We want a folding cutlery set for hikers and scouts: a proper fork, a proper spoon, a sharp knife and a cap lifter for crown caps (32 mm across, 6 mm high). People are tired of sporks. The main thing is that you can eat with knife and fork at the same time, one in each hand, each with at least 90 mm to hold, and still put one single item back in your pocket. Folded it should stay within 125 x 46 x 35 mm, not counting whatever it hangs from, and weigh no more than 150 g. Every eating tool should reach at least 70 mm past the handle, and the spoon should hold 7 ml or more.

It'll be used roughly. Allow for 30 N anywhere on the knife's edge, 10 N pressed on the middle of the fork's or spoon's head, and 2 N m to get a cap off. Tools should snap open and shut, and none should need more than 15 N from cold fingers. Folded up, it mustn't come apart if someone tugs at it with 50 N, and the knife's edge mustn't rub on anything or be within reach. It gets rinsed in a stream and put away wet, or hung on the outside of a bouncing pack. Everything has to pass the European food-contact rules. We'd like a black handle, but no colour that can chip off into dinner.

We're planning on 100,000 sets a year, and each has to leave the factory for under 4 euros, so please watch the number of pieces. How it's made and who makes it is up to you.

The designer's answer:

**What the pocket and the two hands ask for**

The set must be one item in the pocket and two at the table. Two short handles joined end to end would share 125 mm, so each gets 62 mm, well under the 90 mm grip. The handle therefore splits along its flat face into two full-length halves. Fork and knife must be in different halves.

The other hard cases are the 2 N m on a cap, 30 N at the knife's point and 10 N prying on a fork or spoon. At 100,000 sets and 4 euros, nearly everything should be sheet stamped from coil.

**Four tools in three layers**

Each half is a stack: a liner at the parting face, flat tools and their springs, and an outer scale. Spoon and knife share one half, with a 0.5 mm divider between them.

The fork's neck climbs out of its layer about 28 mm from the pivot, so the rest of that layer is free. The cap lifter goes there, on a pivot at the tail. A layer of its own would add 2.1 mm, a spring and a divider. Those two weigh about 16 g, nearly all the slack in the mass, and they cost money.

A bowl can't fold into a 1.6 mm layer. Spoon and fork heads lie outside, over the scales, and their necks pass through a notch in each scale's belly edge. The fork's head rises 4 mm, which leaves 0.25 mm over the scale's raised panel. Folded, the spoon's hollow faces the handle. From the fork's crown to the spoon's the set is 10.85 + 20.1 = 31 mm thick.

**Holding each tool with a spring**

A locking liner for each tool would hold harder, but needs a release and another sprung piece. I use slip joints. The tang is a block with flats 3.7 mm from the pivot. Its corners, rounded to 1.5 mm, reach 5.6 mm, so a turning tool lifts the spring 1.9 mm and then drops onto the next flat.

The springs are 1.6 mm strip that bends edgeways over the middle rivet. At an estimated 68 N/mm and 1 mm of preload, each pad at the front pivot presses with about 70 N. On a flat that ends 3.5 mm from the pivot that holds 70 x 3.5 = 245 N mm, or 3.3 N at 75 mm, plus friction. Over the corner the force is 68 x 2.9 = 200 N. About 33 mm from the pivot the arm is 5.9 mm wide: 200 x 33 / (1.6 x 5.9² / 6) = 710 MPa. Full-hard 301 strip is guaranteed to yield no lower than 965 MPa.

Fork and cap lifter share one double-ended spring, which rocks on the middle rivet. Each tool's tang anchors the other's arm. That saves a piece.

Cutting and cap lifting push the tool further open, so a shoulder on the tang butts against the spring's end and sends the load along the spring into the middle rivet.

**Joining the halves without a catch**

Folded rails on the liners would make the handle thicker. Two headed studs in one liner and two keyholes in the other need no height, because the 4 mm heads sit in free space in the fork's layer. The halves slide 4 mm, then lift apart. A peg in a slot ends the slide where the heads meet the wide ends.

A separate catch would need a button and a spring. The fork has to be open before anyone eats with the halves apart, so the folded fork can be the lock. A tab on its shank stands 0.4 mm in front of the first stud's head. The stud's push passes about 4 mm to the spine side of the pivot, so it turns the fork further in.

With the fork open, a sprung tongue in the keyhole liner holds the slide. Its 0.7 mm pip clicks into a cone in the other liner. Seated, it also presses the liners 0.15 mm apart until the studs' heads bear, which stops rattle.

**Metals and how they are shaped**

- **Tools:** 1.5 mm 420 stainless, which hardens. The knife goes to 53 HRC, the others to 48. All are blanked; fork and spoon are then pressed and trimmed.
- **Springs:** full-hard 301, blanked and drilled. Hardening a 420 spring would risk warping it, and it must lie flat with only 0.1 mm between its thickness and the tool's.
- **Liners and divider:** cold-rolled 301 from progressive dies, 0.8 and 0.5 mm. Countersinks, pip and peg are formed in the same die, so they add no pieces.
- **Scales:** 1.5 mm 5052 aluminium, embossed and anodised black. The colour is in the oxide, so there is no paint to chip. Steel of the same thickness would add about 28 g and exceed the mass limit.
- **Rivets and studs:** cold-headed 304. Each rivet's 2.5 mm shank ends in a shoulder that stands on the liner, so setting the tenon can't clamp the tools. Tenons are spread flush in countersinks, because the liners must slide past each other.
- **Bought:** a 12 mm split ring, threaded through an eye on the divider.

**Putting it together**

1. Stake the studs into their liner. Stack spring, divider, spring and scale on it, and put in the middle and tail rivets.
2. Hold the springs back in a fixture, slide in knife and spoon from the belly, and add the pivot rivet. Spread the tenons.
3. Stack the keyhole liner, double spring and fork scale on the middle rivet. Add the cap lifter, then the fork, each followed by its rivet. Spread the tenons.
4. Oil the tangs with food-grade oil. With the fork open, slide the halves together, then wind on the ring.

**Check against the brief**

- **Knife and fork together:** met. Each half is about 105 mm long, against 90. The knife's half is held with the spoon folded on it, which makes that grip bulky; it has yet to be tried in the hand.
- **Folded size:** met, about 109 x 41 x 31 mm with the eye, against 125 x 46 x 35.
- **Mass:** met, about 130 g, against 150.
- **Reach:** met. Fork 78 mm, knife 79 mm, spoon about 88 mm, against 70.
- **Spoon:** met, about 8 ml, against 7.
- **30 N on the knife:** to be tested. At the point it is 30 x 86 = 2,580 N mm, or about 520 N at a shoulder 5 mm from the pivot. The spring passes it to the middle rivet, and the pivot rivet takes as much the other way. If either one's 1.9 mm tenon took it all, that is 180 MPa in shear, and annealed 304 yields at about 120. Unless the outer layers prove to carry a third, the tenons must be thicker.
- **10 N on fork or spoon:** to be tested. The fork's 5.6 mm neck sees 10 x 38 / (5.6 x 1.5² / 6) = 180 MPa, which is easy. The aluminium beside the pivot rivet is weaker and should yield at about 25 N.
- **2 N m on a cap:** to be tested. The hook's root sees about 500 MPa, against at least 1,200 MPa yield at 48 HRC. The shoulder's 2,000 / 5 = 400 N can put 140 MPa on a tenon, again too much without help or more thickness. The 7.6 mm mouth admits the 6 mm cap.
- **Snap, and 15 N to open:** to be tested. I expect about 6 N at the tips of fork, spoon and knife, and 13 N at the cap lifter's nick.
- **50 N tug, folded:** to be tested. After 0.4 mm of slide the tab stops the stud's head, 1.6 mm out from its liner: 50 x 1.6 / 0.67 = 120 MPa of bending in the 1.9 mm tenon.
- **Knife's edge:** met. It lies inside the handle, 2.1 mm clear of its spring.
- **Wet use and food contact:** to be tested. Every surface is stainless or anodised except the nickel-plated ring, and the open layers drain.
- **Black that can't chip:** met by anodising, but not yet shown on the notch floors, where the steel necks land; wear there is to be tested.
- **Hanging:** missed if the 50 N tug comes on the ring, which is rated at 3.2 kg, or 31 N. It needs a stronger ring. The cap lifter pushes the loose ring aside.
- **4 euros:** not costed; the 21 pieces and their assembly need quotes before release. The shared spring, the fork as lock, coil stamping and unquenched springs serve it.

Some weak spots stay open. With the fork open, only the detent holds the slide, at an estimated 7 to 15 N; whether that is enough must be asked of the buyer. The fork opens 176 degrees, and a hard stab on an outer tine may fold it at about 21 N, so it should open further. If fork and cap lifter are both held half open, the double spring may reach 1,100 MPa, above the strip's guaranteed yield, so it needs lower cams or less preload. Steel liners under the scales would stiffen the pivots, but add two pieces and about 23 g.

design.py (build123d, millimetres) builds the pieces and their assembly, and ends with product, the parts list, where each made piece names the folder of its shop programs. Its other words: bodies: what moves as one, the first standing still; joins: how the copies of a body hold; joints: a tree, each at 0 in the pose drawn; holds_by: the pair that keeps a setting, or hand, or load; flexible: thin and springy; stops: copies that meet at the end of a range; followers: pushed along until they touch; order: each copy with the way it comes from, and how far; show: about six seconds of the product at work; stands: false if it is held, hung or bolted down; slack: loose by nature, but captive; bends: pressed aside as the other moves; in_place: wound, tied or threaded where it sits; limbs: a latch, tab or flap that bends as part of its piece; yearly: how many are made in a year; spec: the ratings, loads, sizes and flows of such a product.

FILE: design.py
"""Folding camping cutlery: fork and cap lifter in one half of the handle, spoon and knife in the other."""
from math import cos, degrees, dist, radians, tan

from build123d import *

# y runs from the front pivot to the tail and +x is the spine. Tools are drawn folded.
# An outline is a list of corners (x, y, radius).

# Sheet
TOOL_T, LINER_T, DIVIDER_T = 1.5, 0.8, 0.5
SCALE_T = 1.5  # it is the outer cheek of the fork's and the spoon's pivot
SPRING_T = 1.6  # thicker than the tools by their side play

# Shoulder rivets: the shoulder stands on the liner, so that setting the tenon can't clamp a tool
PIVOT = (0, 0)
TAIL = (0, 94)  # set in so that its countersink keeps two thicknesses from the liner's edge
MIDDLE = (17.3, 58)  # the springs' fulcrum
RIVETS = [PIVOT, MIDDLE, TAIL]
HEAD_D, HEAD_H = 3.6, 1.2
RIVET_D, HOLE_D = 2.5, 2.6
TENON_D, TENON_HOLE, SINK_D = 1.8, 1.9, 2.8  # of rivets and studs: swelled in the hole and spread flush in a 90 degree countersink

# Handle: round front, waist, bulge and tail
BELLY, SPINE, FRONT = -9.7, 11.6, -7
BODY = [(BELLY, FRONT, 9.5), (SPINE, FRONT, 9.5), (SPINE, 30, 75), (23.7, 62, 36), (15.7, 91, 22), (-3.5, 99, 6), (-7.7, 93, 5)]
GRIP_X = 3  # the belly is cut back so far for a grip on knife and cap lifter
GRIP = [(-6, 85, 5), (GRIP_X, 77, 12)]
LINER_BELLY = [(GRIP_X, 58, 30), (-7.5, 36, 30), (BELLY, 22, 30)]
EYE, EYE_HOLE = (-1.3, 99.3), 2.7
EYE_D = 4.7

# Scales: a notch for the neck, which closes on its floor, and a raised panel
NOTCH_Y, NOTCH_MOUTH, NOTCH_END = 25.7, 22.8, 30.5
SPOON_STOP = 2.3
FORK_STOP = 0.6  # otherwise the fork's scale mirrors the spoon's
RIM, RIM_R, DIMPLE_D = 2, 0.5, 3.8
PANEL_H, PANEL_SLOPE, PANEL_R, PANEL_CORNER = 0.7, 42, 0.3, 2.2
PANEL_BELLY = (BELLY, 60, 100)  # the panel runs on across the notch

# Coupling of the halves
STUDS = [(4, 20.5), (8.5, 68)]
STUD_HEAD_D, STUD_HEAD_H, STUD_CHAMFER = 4, 1.3, 0.2
GAP = 0.15  # between the liners: the detent presses them apart until the studs' heads bear
STUD_NECK_D, STUD_NECK_H = 2.5, LINER_T + GAP
KEY_D, KEY_SLOT, SLIDE = 4.4, 2.7, 4
PEG, PEG_D, PEG_H, PEG_SLOT = (8.5, 78), 2.5, 0.45, 2.9  # a half-sheared peg ends the slide where the heads pass the keyholes

# Detent: a pip on a tongue of the keyhole liner clicks into a seat of the stud liner and holds the slide with 7 to 15 N
PIP, PIP_D, PIP_H = (4, 44), 1.4, 0.7
SEAT_D, SEAT_HOLE, SEAT_CONE = 2.9, 1.2, 120  # the seated pip still bends the tongue 0.1, and 0.55 on its way out
TONGUE_L, TONGUE_W, TONGUE_NOSE, SLIT = 19, 4.4, 2.2, 1.2
TONGUE_ROOT = (PIP[0], PIP[1] - TONGUE_L)

# Tangs: flats, heel, stop shoulder and back from the pivot, and the radius of the cam
FLAT, HEEL, SHOULDER, BACK, CAM_R = 3.7, 5, 4.5, 7.3, 1.5
LIFTER_FLAT, LIFTER_SHOULDER, LIFTER_BACK, LIFTER_CAM_R = 3.2, 2, 7, 1.7
LIFTER_LEAN = 20  # its tang lies square to the end of the handle
STOP_PLAY = 0.08  # between a shoulder and the spring's tip, so that the pad seats first
TRIM_PLAY = 0.1  # more on fork and spoon, whose rims are trimmed after pressing
SWING, FORK_SWING = 180, 176

PRELOAD, REAR_PRELOAD = 0.5, 0.55  # as blanked, the arms bow in so far at pivot and tail; less the holes' play, that is 1 mm at the pad
SPRING_X = 7
OUTSIDE = 30  # beyond the spine
FRONT_ARM = [(OUTSIDE, -SHOULDER, 0), (FLAT, -SHOULDER, 0.5), (FLAT, SHOULDER, 1), (SPRING_X, 9, 3), (SPRING_X, 33, 70), (14.5, 63, 33)]
TAIL_BLOCK = [(11.5, 87, 10), (-20, 90.5, 0), (-20, 110, 0), (OUTSIDE, 110, 0)]
REAR_ARM = [(14.5, 83.5, 12), (3, 88.5, 2)]

# Fork
FORK_X, FORK_L = -2.4, 85  # the head's centre line, and the tips
TAB_X, TAB_Y = 4.7, 18.1  # the tab that stands before the front stud and locks the halves
FORK_SHANK = [(FLAT, 13.5, 1.5), (TAB_X, 14.7, 1.5), (TAB_X, TAB_Y, 0.8), (1.7, TAB_Y, 0.3)]
FORK_SIDE = [(2.8, 27, 20), (2.8, 33.5, 6), (12.8, 43.2, 10), (11.1, FORK_L, 0.6)]
TINE_PITCH = 6.9
TINE_GAP = [(2.7, FORK_L, 0.6), (1.5, 47, 1.4)]  # one side of a slot
FORK_CRANK, FORK_RISE, FORK_SLOPE, CRANK_R = 28, 4, 45, 2.5  # the rise lifts the head clear of the scale
FORK_DOME = (65, 8.5, 110, 50)  # crown y and z, radius along and across

# Spoon
SPOON_X, SPOON_LEAN = -4.3, 4.8  # the bowl's centre line
SPOON_SHANK = [(FLAT, 9, 10)]
SPOON_SIDE, SPOON_TIP = [(3.1, 32.5, 5), (36.5, 61.5, 37)], (0, 100.1, 11)
SPOON_CRANK, SPOON_SLOPE = 26.6, 55
BOWL_Y, BOWL_Z = 64, 15.5  # its crown; 9 deep under a level rim, it holds 8 ml
BOWL_ALONG, BOWL_ACROSS, BOWL_FLANK = 52, 27, 23.5  # radii at the crown, and the slope toward neck and tip

# Knife: the kick lands on the spring and keeps the edge off it
KICK = [(FLAT, 9, 5), (SPRING_X, 15.5, 0.8), (SPRING_X, 17.5, 0.8), (4.2, 18.5, 1)]
EDGE = [(4.2, 26, 0), (11, 68, 42), (-3, 86, 0)]
KNIFE_BACK = [(-11.5, 75, 30), (-13, 62, 8), (-4.5, 45, 45), (-6.5, 22, 20)]
BEVELS = [(7, 0.3), (20, 0.02)]  # ground, then honed: degrees a side, and the thickness left at the edge

NICK_R, NICK_W, NICK_DEPTH = 30, 2, 0.45
KNIFE_NICK, LIFTER_NICK = (-10, 65), (-5.5, 35)

# Cap lifter for the 26 mm crown cap, 32 across and 6 high: its kick lands on the rear arm
LIFTER_KICK = [(5.3, 6.5, 2), (9.5, 8.4, 1.5)]
LIFTER_HOOK = [(9.5, 18, 3), (5.6, 21, 0.8), (7, 15, 1), (-1.5, 15, 3)]  # its face leans in by 13 degrees and keeps under the cap's skirt
LIFTER_NOSE = [(-1.5, 27, 5), (1.5, 31, 2), (1.5, 34, 2), (-3, 42, 2), (-7, 42, 2)]

# Split ring
SPLIT_RING_D = 12  # outer diameter
SPLIT_RING_WIRE = 1.2  # wire width, across the ring
SPLIT_RING_T = 0.9  # thickness of one turn
SPLIT_RING_THICK = 1.84  # thickness of both turns
SPLIT_RING_STEP = 40  # arc over which the wire steps across
RING_TURN, RING_TILT = -9, 28

# The layers' undersides, from the plane where the halves part
Z_KNIFE = GAP + LINER_T
Z_DIVIDER = Z_KNIFE + SPRING_T
Z_SPOON = Z_DIVIDER + DIVIDER_T
Z_SCALE = Z_SPOON + SPRING_T
Z_FORK = -LINER_T - SPRING_T
PLAY = (SPRING_T - TOOL_T) / 2
LONG_GRIP, SHORT_GRIP = Z_SCALE + SCALE_T - Z_KNIFE, SPRING_T + SCALE_T  # from head to shoulder
PARTING = LINER_T + PLAY + TOOL_T + FORK_DOME[1]  # above the floor
TOP, BOTTOM = (Align.CENTER, Align.CENTER, Align.MAX), (Align.CENTER, Align.CENTER, Align.MIN)


def outline(corners):
    """A face from corners, each rounded to its radius."""
    with BuildSketch() as sketch:
        with BuildLine():
            FilletPolyline([c[:2] for c in corners], radius=[c[2] for c in corners], close=True)
        make_face()
    return sketch.face() if sketch.face().normal_at().Z > 0 else -sketch.face()


def turned(corners, angle, to=PIVOT):
    points = [Vector(x, y).rotate(Axis.Z, angle) + to for x, y, _ in corners]
    return [(p.X, p.Y, c[2]) for p, c in zip(points, corners)]


def symmetric(side, between=()):
    return side + list(between) + [(-x, y, r) for x, y, r in reversed(side)]


def tang(swing=SWING, flat=FLAT, heel=HEEL, shoulder=SHOULDER, back=BACK, cam=CAM_R):
    """A tool's root: stop shoulder, the flat that the spring holds open, cam, and the flat that it holds shut."""
    stop = -shoulder - STOP_PLAY
    return turned([(back, stop, 0.8), (flat, stop, 0.3), (flat, heel, cam)], -swing) + [(flat, -heel, cam)]


def plate(plan, thickness, holes):
    with BuildPart() as flat:
        extrude(plan, thickness)
        with Locations(holes):
            Hole(HOLE_D / 2)
    return flat.part


def pressed(form, plan, thickness, holes):
    """A sheet that lies on form(0), all below its inner face, and under form(thickness), trimmed to plan."""
    with BuildPart() as sheet:
        add(form(thickness))
        add(form(0), mode=Mode.SUBTRACT)
        extrude(plan, 20, both=True, mode=Mode.INTERSECT)
        with Locations(holes):
            Hole(HOLE_D / 2)
    return sheet.part


def dome(skin, y, z, along, across):
    """The dish of the fork's head, curved both ways, with its crown at y, z."""
    hub = Axis((0, y, z - along), (1, 0, 0))
    with BuildPart() as cap:
        with BuildSketch(Plane.XZ.offset(-y), mode=Mode.PRIVATE) as section:
            with Locations((0, z - across)):
                Circle(across + skin)
                Rectangle(1.8 * across, 2 * across, align=(Align.CENTER, Align.MIN), mode=Mode.INTERSECT)
        revolve(section.sketch.rotate(hub, 45), hub, -90)
        split(bisect_by=Plane.XY.offset(-8))
    return cap.part


def bowl(skin):
    """An arc between two straight flanks, turned about the bowl's length: it meets the egg-shaped rim at one level."""
    hub, run = BOWL_Z - BOWL_ACROSS, 45
    apex = BOWL_Z - BOWL_ALONG + (BOWL_ALONG + skin) / cos(radians(BOWL_FLANK))
    end = [(run, hub, 0), (run, apex - run * tan(radians(BOWL_FLANK)), 0)]
    with BuildPart() as cap:
        with BuildSketch(Plane((0, BOWL_Y, 0), (0, 1, 0), (1, 0, 0))):
            add(outline(symmetric(end, [(0, apex, BOWL_ALONG + skin)])))
        revolve(axis=Axis((0, 0, hub), (0, 1, 0)))
        split(bisect_by=Plane.XY.offset(-8))
    return cap.part


def spoon_form(skin):
    """The flat shank and a ramp that blends into the bowl."""
    ramp = Plane((0, SPOON_CRANK, 0), (1, 0, 0), Vector(0, 0, 1).rotate(Axis.X, SPOON_SLOPE)).offset(skin)
    with BuildPart() as form:
        add(bowl(skin))
        split(bisect_by=ramp, keep=Keep.BOTTOM)
        fillet(form.edges().sort_by_distance((0, SPOON_CRANK, 10))[0], CRANK_R + skin)
        with Locations((0, 50, skin)):
            Box(80, 130, 10 + skin, align=TOP)
        fillet(form.edges().sort_by_distance(ramp.origin)[0], CRANK_R + TOOL_T - skin)
    return Pos(SPOON_X, 0) * Rot(0, 0, -SPOON_LEAN) * form.part


def spoon_outline():
    rim = turned(symmetric(SPOON_SIDE, [SPOON_TIP]), -SPOON_LEAN, (SPOON_X, 0))
    return outline(tang(shoulder=SHOULDER + TRIM_PLAY) + SPOON_SHANK + rim)


def make_spoon():
    return pressed(spoon_form, spoon_outline(), TOOL_T, [PIVOT])


def fork_form(skin):
    """The flat shank, a crank, and the dish that rises from the neck."""
    foot = FORK_CRANK - skin * tan(radians(FORK_SLOPE / 2))
    top = foot + FORK_RISE / tan(radians(FORK_SLOPE))
    crank = [(top, FORK_RISE + skin, CRANK_R + skin), (foot, skin, CRANK_R + TOOL_T - skin)]
    with BuildPart() as form:
        add(dome(skin, *FORK_DOME))
        split(bisect_by=Plane.XY.offset(FORK_RISE + skin - 0.2))
        extrude(Plane.YZ * outline([(-15, skin, 0), (-15, -10, 0), (105, -10, 0), (105, FORK_RISE + skin, 0), *crank]), 35, both=True)
        fillet(form.faces().sort_by(Axis.Z)[-1].edges(), CRANK_R + TOOL_T - skin)
    return Pos(FORK_X, 0) * form.part


def fork_outline():
    slots = [(x + k * TINE_PITCH, y, r) for k in (1, 0, -1) for x, y, r in symmetric(TINE_GAP)]
    return outline(tang(FORK_SWING, shoulder=SHOULDER + TRIM_PLAY) + FORK_SHANK + turned(symmetric(FORK_SIDE, slots), 0, (FORK_X, 0)))


def make_fork():
    return mirror(pressed(fork_form, fork_outline(), TOOL_T, [PIVOT]), Plane.XY)


def nick(x, y, z):
    """The wheel that cuts a nail nick, with its axis at y, z and its near side at x."""
    with BuildPart() as wheel:
        with Locations(Plane.YZ * Pos(y, z, x)):
            Cylinder(NICK_R, NICK_W, align=BOTTOM)
    return wheel.part


def knife_outline():
    return outline(tang() + KICK + EDGE + KNIFE_BACK)


def cutting_edge():
    """From the choil to where the bevel runs out beyond the point."""
    choil, belly, point = (Vector(c[:2]) for c in EDGE)
    with BuildLine() as edge:
        FilletPolyline(choil, belly, point + (point - belly) / 2, radius=EDGE[1][2])
    return edge.wire()


def make_knife():
    path = cutting_edge()
    with BuildPart() as knife:
        add(plate(knife_outline(), TOOL_T, [PIVOT]))
        for angle, land in BEVELS:
            width = TOOL_T / tan(radians(angle))
            for side in (1, -1):
                with BuildSketch(Plane(path @ 0 + (0, 0, (TOOL_T + side * land) / 2), (path % 0).rotate(Axis.Z, 90), path % 0)):
                    Polygon((-width / 4, -side * TOOL_T / 4), (width, side * TOOL_T), (-width / 4, side * TOOL_T), align=None)
                sweep(path=path, mode=Mode.SUBTRACT)
        add(nick(*KNIFE_NICK, NICK_DEPTH - NICK_R), mode=Mode.SUBTRACT)
    return knife.part


def lifter_outline():
    root = tang(SWING, LIFTER_FLAT, LIFTER_FLAT, LIFTER_SHOULDER, LIFTER_BACK, LIFTER_CAM_R) + [(LIFTER_FLAT, 5.2, 1)]
    return outline(turned(root, LIFTER_LEAN) + LIFTER_KICK + LIFTER_HOOK + LIFTER_NOSE)


def make_cap_lifter():
    with BuildPart() as lifter:
        add(plate(lifter_outline(), TOOL_T, [PIVOT]))
        add(nick(*LIFTER_NICK, TOOL_T + NICK_R - NICK_DEPTH), mode=Mode.SUBTRACT)
    return lifter.part


def bowed(x, y):
    """Where a point of a fitted spring lies before its arms are bent back over the middle rivet."""
    end, preload = (PIVOT, PRELOAD) if y < MIDDLE[1] else (TAIL, REAR_PRELOAD)
    angle = degrees(preload / dist(end, MIDDLE)) * (y - MIDDLE[1]) / abs(end[1] - MIDDLE[1])
    point = (Vector(x, y) - MIDDLE).rotate(Axis.Z, angle) + MIDDLE
    return point.X, point.Y


def spring_outline(rear):
    """The strip of the handle's spine that lies outside an inner edge, as blanked."""
    with BuildSketch() as plan:
        for corners, mode in ((BODY + GRIP + LINER_BELLY, Mode.ADD), (FRONT_ARM + rear, Mode.INTERSECT)):
            add(outline([(*bowed(x, y), r) for x, y, r in corners]), mode=mode)
    return plan.face()


def backspring_outline():
    return spring_outline(TAIL_BLOCK)


def backspring_holes():
    return [MIDDLE, bowed(*TAIL)]


def make_backspring():
    return plate(backspring_outline(), SPRING_T, backspring_holes())


def double_spring_outline():
    pad = [(LIFTER_FLAT, -3, 1), (LIFTER_FLAT, LIFTER_SHOULDER, 0.5), (OUTSIDE, LIFTER_SHOULDER, 0)]
    return spring_outline(REAR_ARM + turned(pad, -LIFTER_LEAN, TAIL))


def make_double_spring():
    return plate(double_spring_outline(), SPRING_T, [MIDDLE])


def liner_outline():
    return outline(BODY + GRIP + LINER_BELLY)


def make_stud_liner():
    with BuildPart() as liner:
        extrude(liner_outline(), LINER_T)
        with Locations([Pos(*p) * Rot(180, 0, 0) for p in RIVETS] + [Pos(*p, LINER_T) for p in STUDS]):
            CounterSinkHole(TENON_HOLE / 2, SINK_D / 2, counter_sink_angle=90)
        with Locations(Pos(*PIP) * Rot(180, 0, 0)):
            CounterSinkHole(SEAT_HOLE / 2, SEAT_D / 2, counter_sink_angle=SEAT_CONE)
        for z, mode in ((0, Mode.ADD), (LINER_T, Mode.SUBTRACT)):
            with Locations((*PEG, z)):
                Cylinder(PEG_D / 2, PEG_H, align=TOP, mode=mode)
    return liner.part


def keyhole(x, y):
    with BuildSketch() as hole:
        with Locations((x, y - SLIDE)):
            Circle(KEY_D / 2)
        with Locations((x, y + STUD_NECK_D / 2)):
            Rectangle(KEY_SLOT, SLIDE, align=(Align.CENTER, Align.MAX))
        fillet(hole.vertices().group_by(Axis.Y)[-1], STUD_NECK_D / 2)
    return hole.face()


def peg_slot():
    return outline(turned(symmetric([(PEG_SLOT / 2, -SLIDE - PEG_D / 2, PEG_D / 2), (PEG_SLOT / 2, PEG_SLOT / 2, PEG_D / 2)]), 0, PEG))


def tongue_slit():
    side, tip = TONGUE_W / 2, TONGUE_L + TONGUE_NOSE
    return outline(turned(symmetric([(side + SLIT, tip + SLIT, 1.5 + SLIT), (side + SLIT, 0, 0.5), (side, 0, 0.5), (side, tip, 1.5)]), 0, TONGUE_ROOT))


def liner_windows():
    return [keyhole(*p) for p in STUDS] + [peg_slot(), tongue_slit()]


def make_keyhole_liner():
    with BuildPart() as liner:
        extrude(liner_outline(), LINER_T)
        with Locations([(*p, LINER_T) for p in RIVETS]):
            CounterSinkHole(TENON_HOLE / 2, SINK_D / 2, counter_sink_angle=90)
        extrude(liner_windows(), LINER_T, mode=Mode.SUBTRACT)
        for z, mode in ((LINER_T, Mode.ADD), (0, Mode.SUBTRACT)):
            with Locations((*PIP, z)):
                Cone(PIP_D / 2 + PIP_H, PIP_D / 2, PIP_H, align=BOTTOM, mode=mode)
    return liner.part


def divider_outline():
    with BuildSketch() as plan:
        add(liner_outline())
        with Locations((EYE[0], EYE[1] - 1)):
            SlotCenterToCenter(2, EYE_D, rotation=90)
        offset(amount=LINER_T)  # out and back in, which rounds the eye's roots
        offset(amount=-LINER_T)
    return plan.face()


def make_divider():
    with BuildPart() as divider:
        add(plate(divider_outline(), DIVIDER_T, RIVETS))
        with Locations(EYE):
            Hole(EYE_HOLE / 2)
    return divider.part


def scale_form(skin):
    """The flat rim and the raised panel, which gives way to the rivets' heads."""
    shift, run = (SCALE_T - skin) * tan(radians(PANEL_SLOPE / 2)), PANEL_H / tan(radians(PANEL_SLOPE))
    with BuildPart() as form:
        with BuildSketch(Plane.XY.offset(skin)):
            add(outline(BODY + [PANEL_BELLY]))
            offset(amount=-RIM - PANEL_CORNER)
            with Locations(MIDDLE, TAIL):
                Circle(DIMPLE_D / 2 + PANEL_CORNER, mode=Mode.SUBTRACT)
            offset(amount=PANEL_CORNER - shift)
        extrude(amount=PANEL_H, taper=90 - PANEL_SLOPE)
        with Locations((*PIVOT, skin)):
            Cone(DIMPLE_D / 2 + shift, DIMPLE_D / 2 + shift + run, PANEL_H, align=BOTTOM, mode=Mode.SUBTRACT)
        with Locations((5, 45, skin)):
            Box(60, 130, 10 + skin, align=TOP)
        fillet(form.faces().filter_by(Plane.XY).group_by(Axis.Z)[1].edges(), PANEL_R + SCALE_T - skin)
        fillet(form.faces().sort_by(Axis.Z)[-1].edges(), PANEL_R + skin)
    return form.part


def scale_outline(stop):
    return outline(BODY + GRIP + [(GRIP_X, 35, 5), (stop, NOTCH_END, 3), (stop, NOTCH_Y, 1), (BELLY, NOTCH_MOUTH, 1)])


def handle_scale(stop):
    plan = scale_outline(stop)
    with BuildPart() as cover:
        add(pressed(scale_form, plan, SCALE_T, RIVETS))
        rim = cover.edges().filter_by(lambda e: plan.outer_wire().distance_to(tuple(e @ 0.5)[:2]) < 0.01)
        fillet(rim.filter_by(lambda e: (e @ 0.5).Z > SCALE_T - 0.01), RIM_R)
    return cover.part


def make_spoon_scale():
    return handle_scale(SPOON_STOP)


def make_fork_scale():
    return mirror(handle_scale(FORK_STOP), Plane.XY)


def spread_tenon():
    """As it is set in a liner that lies on the shoulder at z = 0."""
    with BuildPart() as tenon:
        Cylinder(TENON_HOLE / 2, LINER_T, align=BOTTOM)
        with Locations((0, 0, LINER_T)):
            Cone(TENON_HOLE / 2, SINK_D / 2, (SINK_D - TENON_HOLE) / 2, align=TOP)
    return tenon.part


def riveted(body):
    with BuildPart() as pin:
        add(body)
        add(spread_tenon())
    return pin.part


def rivet_body(grip):
    with BuildPart() as pin:
        with BuildSketch(Plane.XZ):
            with BuildLine():
                Polyline((0, -grip - HEAD_H), (0, 0), (RIVET_D / 2, 0), (RIVET_D / 2, -grip), (HEAD_D / 2, -grip))
                TangentArc((0, -grip - HEAD_H), (HEAD_D / 2, -grip), tangent=(1, 0))
            make_face()
        revolve(axis=Axis.Z)
    return pin.part


def make_long_rivet():
    return riveted(rivet_body(LONG_GRIP))


def make_short_rivet():
    return riveted(rivet_body(SHORT_GRIP))


def stud_body():
    with BuildPart() as stud:
        with Locations((0, 0, -STUD_NECK_H)):
            Cylinder(STUD_HEAD_D / 2, STUD_HEAD_H, align=TOP)
        chamfer(stud.edges().filter_by(GeomType.CIRCLE), STUD_CHAMFER)
        Cylinder(STUD_NECK_D / 2, STUD_NECK_H, align=TOP)
    return stud.part


def make_stud():
    return riveted(stud_body())


def make_split_ring_ring():
    mean = (SPLIT_RING_D - SPLIT_RING_WIRE) / 2
    with BuildPart() as ring:
        for turn, start in ((0, SPLIT_RING_STEP / 2 + 2), (1, SPLIT_RING_STEP / 2)):
            with BuildSketch(Plane.XZ.rotated((0, 0, start))):
                with Locations((mean, SPLIT_RING_T / 2 + turn * (SPLIT_RING_THICK - SPLIT_RING_T))):
                    RectangleRounded(SPLIT_RING_WIRE, SPLIT_RING_T, 0.3 * SPLIT_RING_T)
            revolve(axis=Axis.Z, revolution_arc=358 - SPLIT_RING_STEP)
        for k in range(7):  # the wire steps from the lower turn up to the upper one
            rise = (k / 6) ** 2 * (3 - k / 3)
            with BuildSketch(Plane.XZ.rotated((0, 0, (k / 6 - 0.5) * SPLIT_RING_STEP))):
                with Locations((mean, SPLIT_RING_T / 2 + rise * (SPLIT_RING_THICK - SPLIT_RING_T))):
                    RectangleRounded(SPLIT_RING_WIRE, SPLIT_RING_T, 0.3 * SPLIT_RING_T)
        loft()
    return ring.part


def at(z, xy=PIVOT):
    return [*xy, PARTING + z]

if __name__ == "__main__":
    backspring, stud, long_rivet, short_rivet = make_backspring(), make_stud(), make_long_rivet(), make_short_rivet()
    hanging = Rot(0, 0, RING_TURN) * Rot(0, -RING_TILT, 0) * Pos((SPLIT_RING_D - SPLIT_RING_WIRE) / 2, SPLIT_RING_THICK / 2) * Rot(90, 0, 90)
    assembly = Compound(children=[
        Location(at(-LINER_T)) * make_keyhole_liner(),  # Keyhole liner-1
        Location(at(Z_FORK)) * make_double_spring(),  # Double spring-1
        Location(at(-LINER_T - PLAY), (0, 0, FORK_SWING)) * make_fork(),  # Fork-1
        Location(at(-LINER_T - PLAY, TAIL), (180, 0, 0)) * make_cap_lifter(),  # Cap lifter-1
        Location(at(Z_FORK)) * make_fork_scale(),  # Fork scale-1
        *[Location(at(-LINER_T, p)) * short_rivet for p in RIVETS],  # Short rivet
        Location(at(GAP)) * make_stud_liner(),  # Stud liner-1
        *[Location(at(GAP, p)) * stud for p in STUDS],  # Stud
        *[Location(at(z)) * backspring for z in (Z_KNIFE, Z_SPOON)],  # Backspring
        Location(at(Z_KNIFE + PLAY)) * make_knife(),  # Knife-1
        Location(at(Z_DIVIDER)) * make_divider(),  # Divider-1
        Location(at(Z_SPOON + PLAY)) * make_spoon(),  # Spoon-1
        Location(at(Z_SCALE)) * make_spoon_scale(),  # Spoon scale-1
        *[Location(at(Z_KNIFE, p), (180, 0, 0)) * long_rivet for p in RIVETS],  # Long rivet
        Location(at(Z_DIVIDER + DIVIDER_T / 2, EYE)) * hanging * make_split_ring_ring(),  # Split ring-1
    ])

UP, DOWN, FROM_BELLY = [0, 0, 1], [0, 0, -1], [-1, 0, 0]


def made(name, material, finish="polished stainless steel", **more):
    return {name: {"folder": name.lower().replace(" ", "_"), "material": material, "finish": finish, **more}}


def slip_joint(name, half, pivot, axis, swing, spring):
    return {"name": name, "type": "hinge", "on": half, "moves": name, "at": pivot, "axis": axis, "range": [0, swing], "holds_by": [spring, f"{name.capitalize()}-1"]}


def stops(joint, copy, ends):
    return [{"joint": joint, "at": end, "between": [copy, other]} for end, other in ends.items()]


def put(copies, way, travel=30):
    return {"put": copies, "from": way, "travel": travel}


product = {
    "name": "Folding camping cutlery",
    "yearly": 100000,
    "pieces": {
        **made("Fork", "stainless steel 420"),
        **made("Spoon", "stainless steel 420"),
        **made("Knife", "stainless steel 420"),
        **made("Cap lifter", "stainless steel 420"),
        # The springs are leaves that bend edgeways, of stress-relieved full-hard strip
        **made("Backspring", "stainless spring steel 301", "stainless steel", flexible=True),
        **made("Double spring", "stainless spring steel 301", "stainless steel", flexible=True),
        # Liners and divider are of half-hard strip
        **made("Keyhole liner", "stainless spring steel 301", "stainless steel"),
        **made("Stud liner", "stainless spring steel 301", "stainless steel"),
        **made("Divider", "stainless spring steel 301", "stainless steel"),
        **made("Fork scale", "aluminium 5052-H32", "black anodised"),
        **made("Spoon scale", "aluminium 5052-H32", "black anodised"),
        **made("Long rivet", "stainless steel 304", "stainless steel", set=True),
        **made("Short rivet", "stainless steel 304", "stainless steel", set=True),
        **made("Stud", "stainless steel 304", "stainless steel", set=True),
        "Split ring": {"bought": "split key ring 12, inside 9.6, wire 1.2 x 0.9, 3.2 kg", "material": "spring steel, nickel plated", "finish": "nickel", "grams": 0.51, "flexible": True},
    },
    "bodies": {
        # The double spring also rocks a little on the middle rivet
        "fork half": ["Keyhole liner-1", "Double spring-1", "Fork scale-1", "Short rivet-1", "Short rivet-2", "Short rivet-3"],
        "spoon half": ["Stud liner-1", "Stud-1", "Stud-2", "Backspring-1", "Backspring-2", "Divider-1", "Spoon scale-1", "Long rivet-1", "Long rivet-2", "Long rivet-3"],
        "fork": ["Fork-1"], "cap lifter": ["Cap lifter-1"], "knife": ["Knife-1"], "spoon": ["Spoon-1"], "ring": ["Split ring-1"],
    },
    "joins": [
        *[[f"Short rivet-{k}", "Keyhole liner-1", "stake"] for k in (1, 2, 3)],
        *[[f"Long rivet-{k}", "Stud liner-1", "stake"] for k in (1, 2, 3)],
        *[[f"Stud-{k}", "Stud liner-1", "stake"] for k in (1, 2)],
    ],
    "joints": [
        # The folded fork's tab locks this slide; with the fork open the detent holds it.
        # At its end the studs' heads stand in the keyholes and the spoon half lifts right off
        {"name": "halves", "type": "slide", "on": "fork half", "moves": "spoon half", "at": at(0, STUDS[0]), "axis": [0, -1, 0], "range": [0, SLIDE], "holds_by": ["detent", "Stud liner-1"]},
        {"name": "ring", "type": "ball", "on": "spoon half", "moves": "ring", "at": at(Z_DIVIDER + DIVIDER_T / 2, EYE), "axis": UP, "slack": True},
        slip_joint("fork", "fork half", at(Z_FORK), DOWN, FORK_SWING, "Double spring-1"),
        slip_joint("cap lifter", "fork half", at(Z_FORK, TAIL), DOWN, SWING, "Double spring-1"),
        slip_joint("knife", "spoon half", at(Z_KNIFE), UP, SWING, "Backspring-1"),
        slip_joint("spoon", "spoon half", at(Z_SPOON), UP, SWING, "Backspring-2"),
    ],
    "limbs": [{"name": "detent", "of": "Keyhole liner-1", "at": at(-LINER_T / 2, TONGUE_ROOT), "axis": [-1, 0, 0], "range": [0, 2.2],
               "box": [[PIP[0] - (TONGUE_W + SLIT) / 2, TONGUE_ROOT[1], -1], [PIP[0] + (TONGUE_W + SLIT) / 2, PIP[1] + TONGUE_NOSE + SLIT / 2, 2]]}],
    "followers": [{"joint": "detent", "between": ["detent", "Stud liner-1"], "toward": -1}],
    "stops": [
        *stops("halves", "Keyhole liner-1", {0: "Stud-1", SLIDE: "Stud liner-1"}),
        *stops("fork", "Fork-1", {0: "Double spring-1", FORK_SWING: "Fork scale-1"}),
        *stops("cap lifter", "Cap lifter-1", {0: "Double spring-1", SWING: "Double spring-1"}),
        *stops("knife", "Knife-1", {0: "Backspring-1", SWING: "Backspring-1"}),
        *stops("spoon", "Spoon-1", {0: "Spoon scale-1", SWING: "Backspring-2"}),
    ],
    # Each spring bends over the middle rivet as a tang's cam lifts its pad.
    # It stands here as blanked, into the tangs and the tail rivet; fitted, it lies flush with the spine
    "bends": [["Double spring-1", "Fork-1"], ["Double spring-1", "Cap lifter-1"], ["Backspring-1", "Knife-1"], ["Backspring-2", "Spoon-1"]],
    # A fixture holds each spring back while its tool and the pivot go in; a half's rivets are set flush when its stack is complete.
    "order": [
        {"group": "spoon half", "steps": [
            {"put": ["Stud liner-1"]}, put(["Stud-1", "Stud-2"], DOWN),
            put(["Backspring-1"], UP), put(["Divider-1"], UP), put(["Backspring-2"], UP), put(["Spoon scale-1"], UP),
            put(["Long rivet-2", "Long rivet-3"], UP),
            put(["Knife-1"], FROM_BELLY), put(["Spoon-1"], FROM_BELLY, 50), put(["Long rivet-1"], UP)]},
        {"put": ["Keyhole liner-1"]}, put(["Double spring-1"], DOWN), put(["Fork scale-1"], DOWN), put(["Short rivet-2"], DOWN),
        put(["Cap lifter-1"], FROM_BELLY), put(["Short rivet-3"], DOWN),
        put(["Fork-1"], FROM_BELLY), put(["Short rivet-1"], DOWN),
        {"put": ["@spoon half"], "path": [[0, -SLIDE, 0], [0, 0, 30]]},
        {"put": ["Split ring-1"], "in_place": "threaded"},
    ],
    "show": [
        {"move": {"halves": SLIDE}, "seconds": 0.5},
        {"move": {"halves": 0}, "seconds": 0.5},
        {"move": {"fork": FORK_SWING}, "seconds": 1},
        {"move": {"spoon": SWING}, "seconds": 1},
        {"move": {"spoon": 0}, "seconds": 1},
        {"move": {"knife": SWING}, "seconds": 1},
        {"move": {"cap lifter": SWING}, "seconds": 1},
    ],
    "stands": False,
    "spec": {"size": [185, 40, None], "grams": 130, "loads": [
        {"joint": "knife", "newtons": 30},
        {"joint": "halves", "newtons": 50},
        {"joint": "cap lifter", "newton_metres": 2},
        {"on": "Fork-1", "newtons": 10, "way": DOWN, "at": at(-FORK_DOME[1], (0, -FORK_DOME[0]))},
        {"on": "Spoon-1", "newtons": 10, "way": UP, "at": at(Z_SPOON + BOWL_Z, (0, BOWL_Y))}]},
}
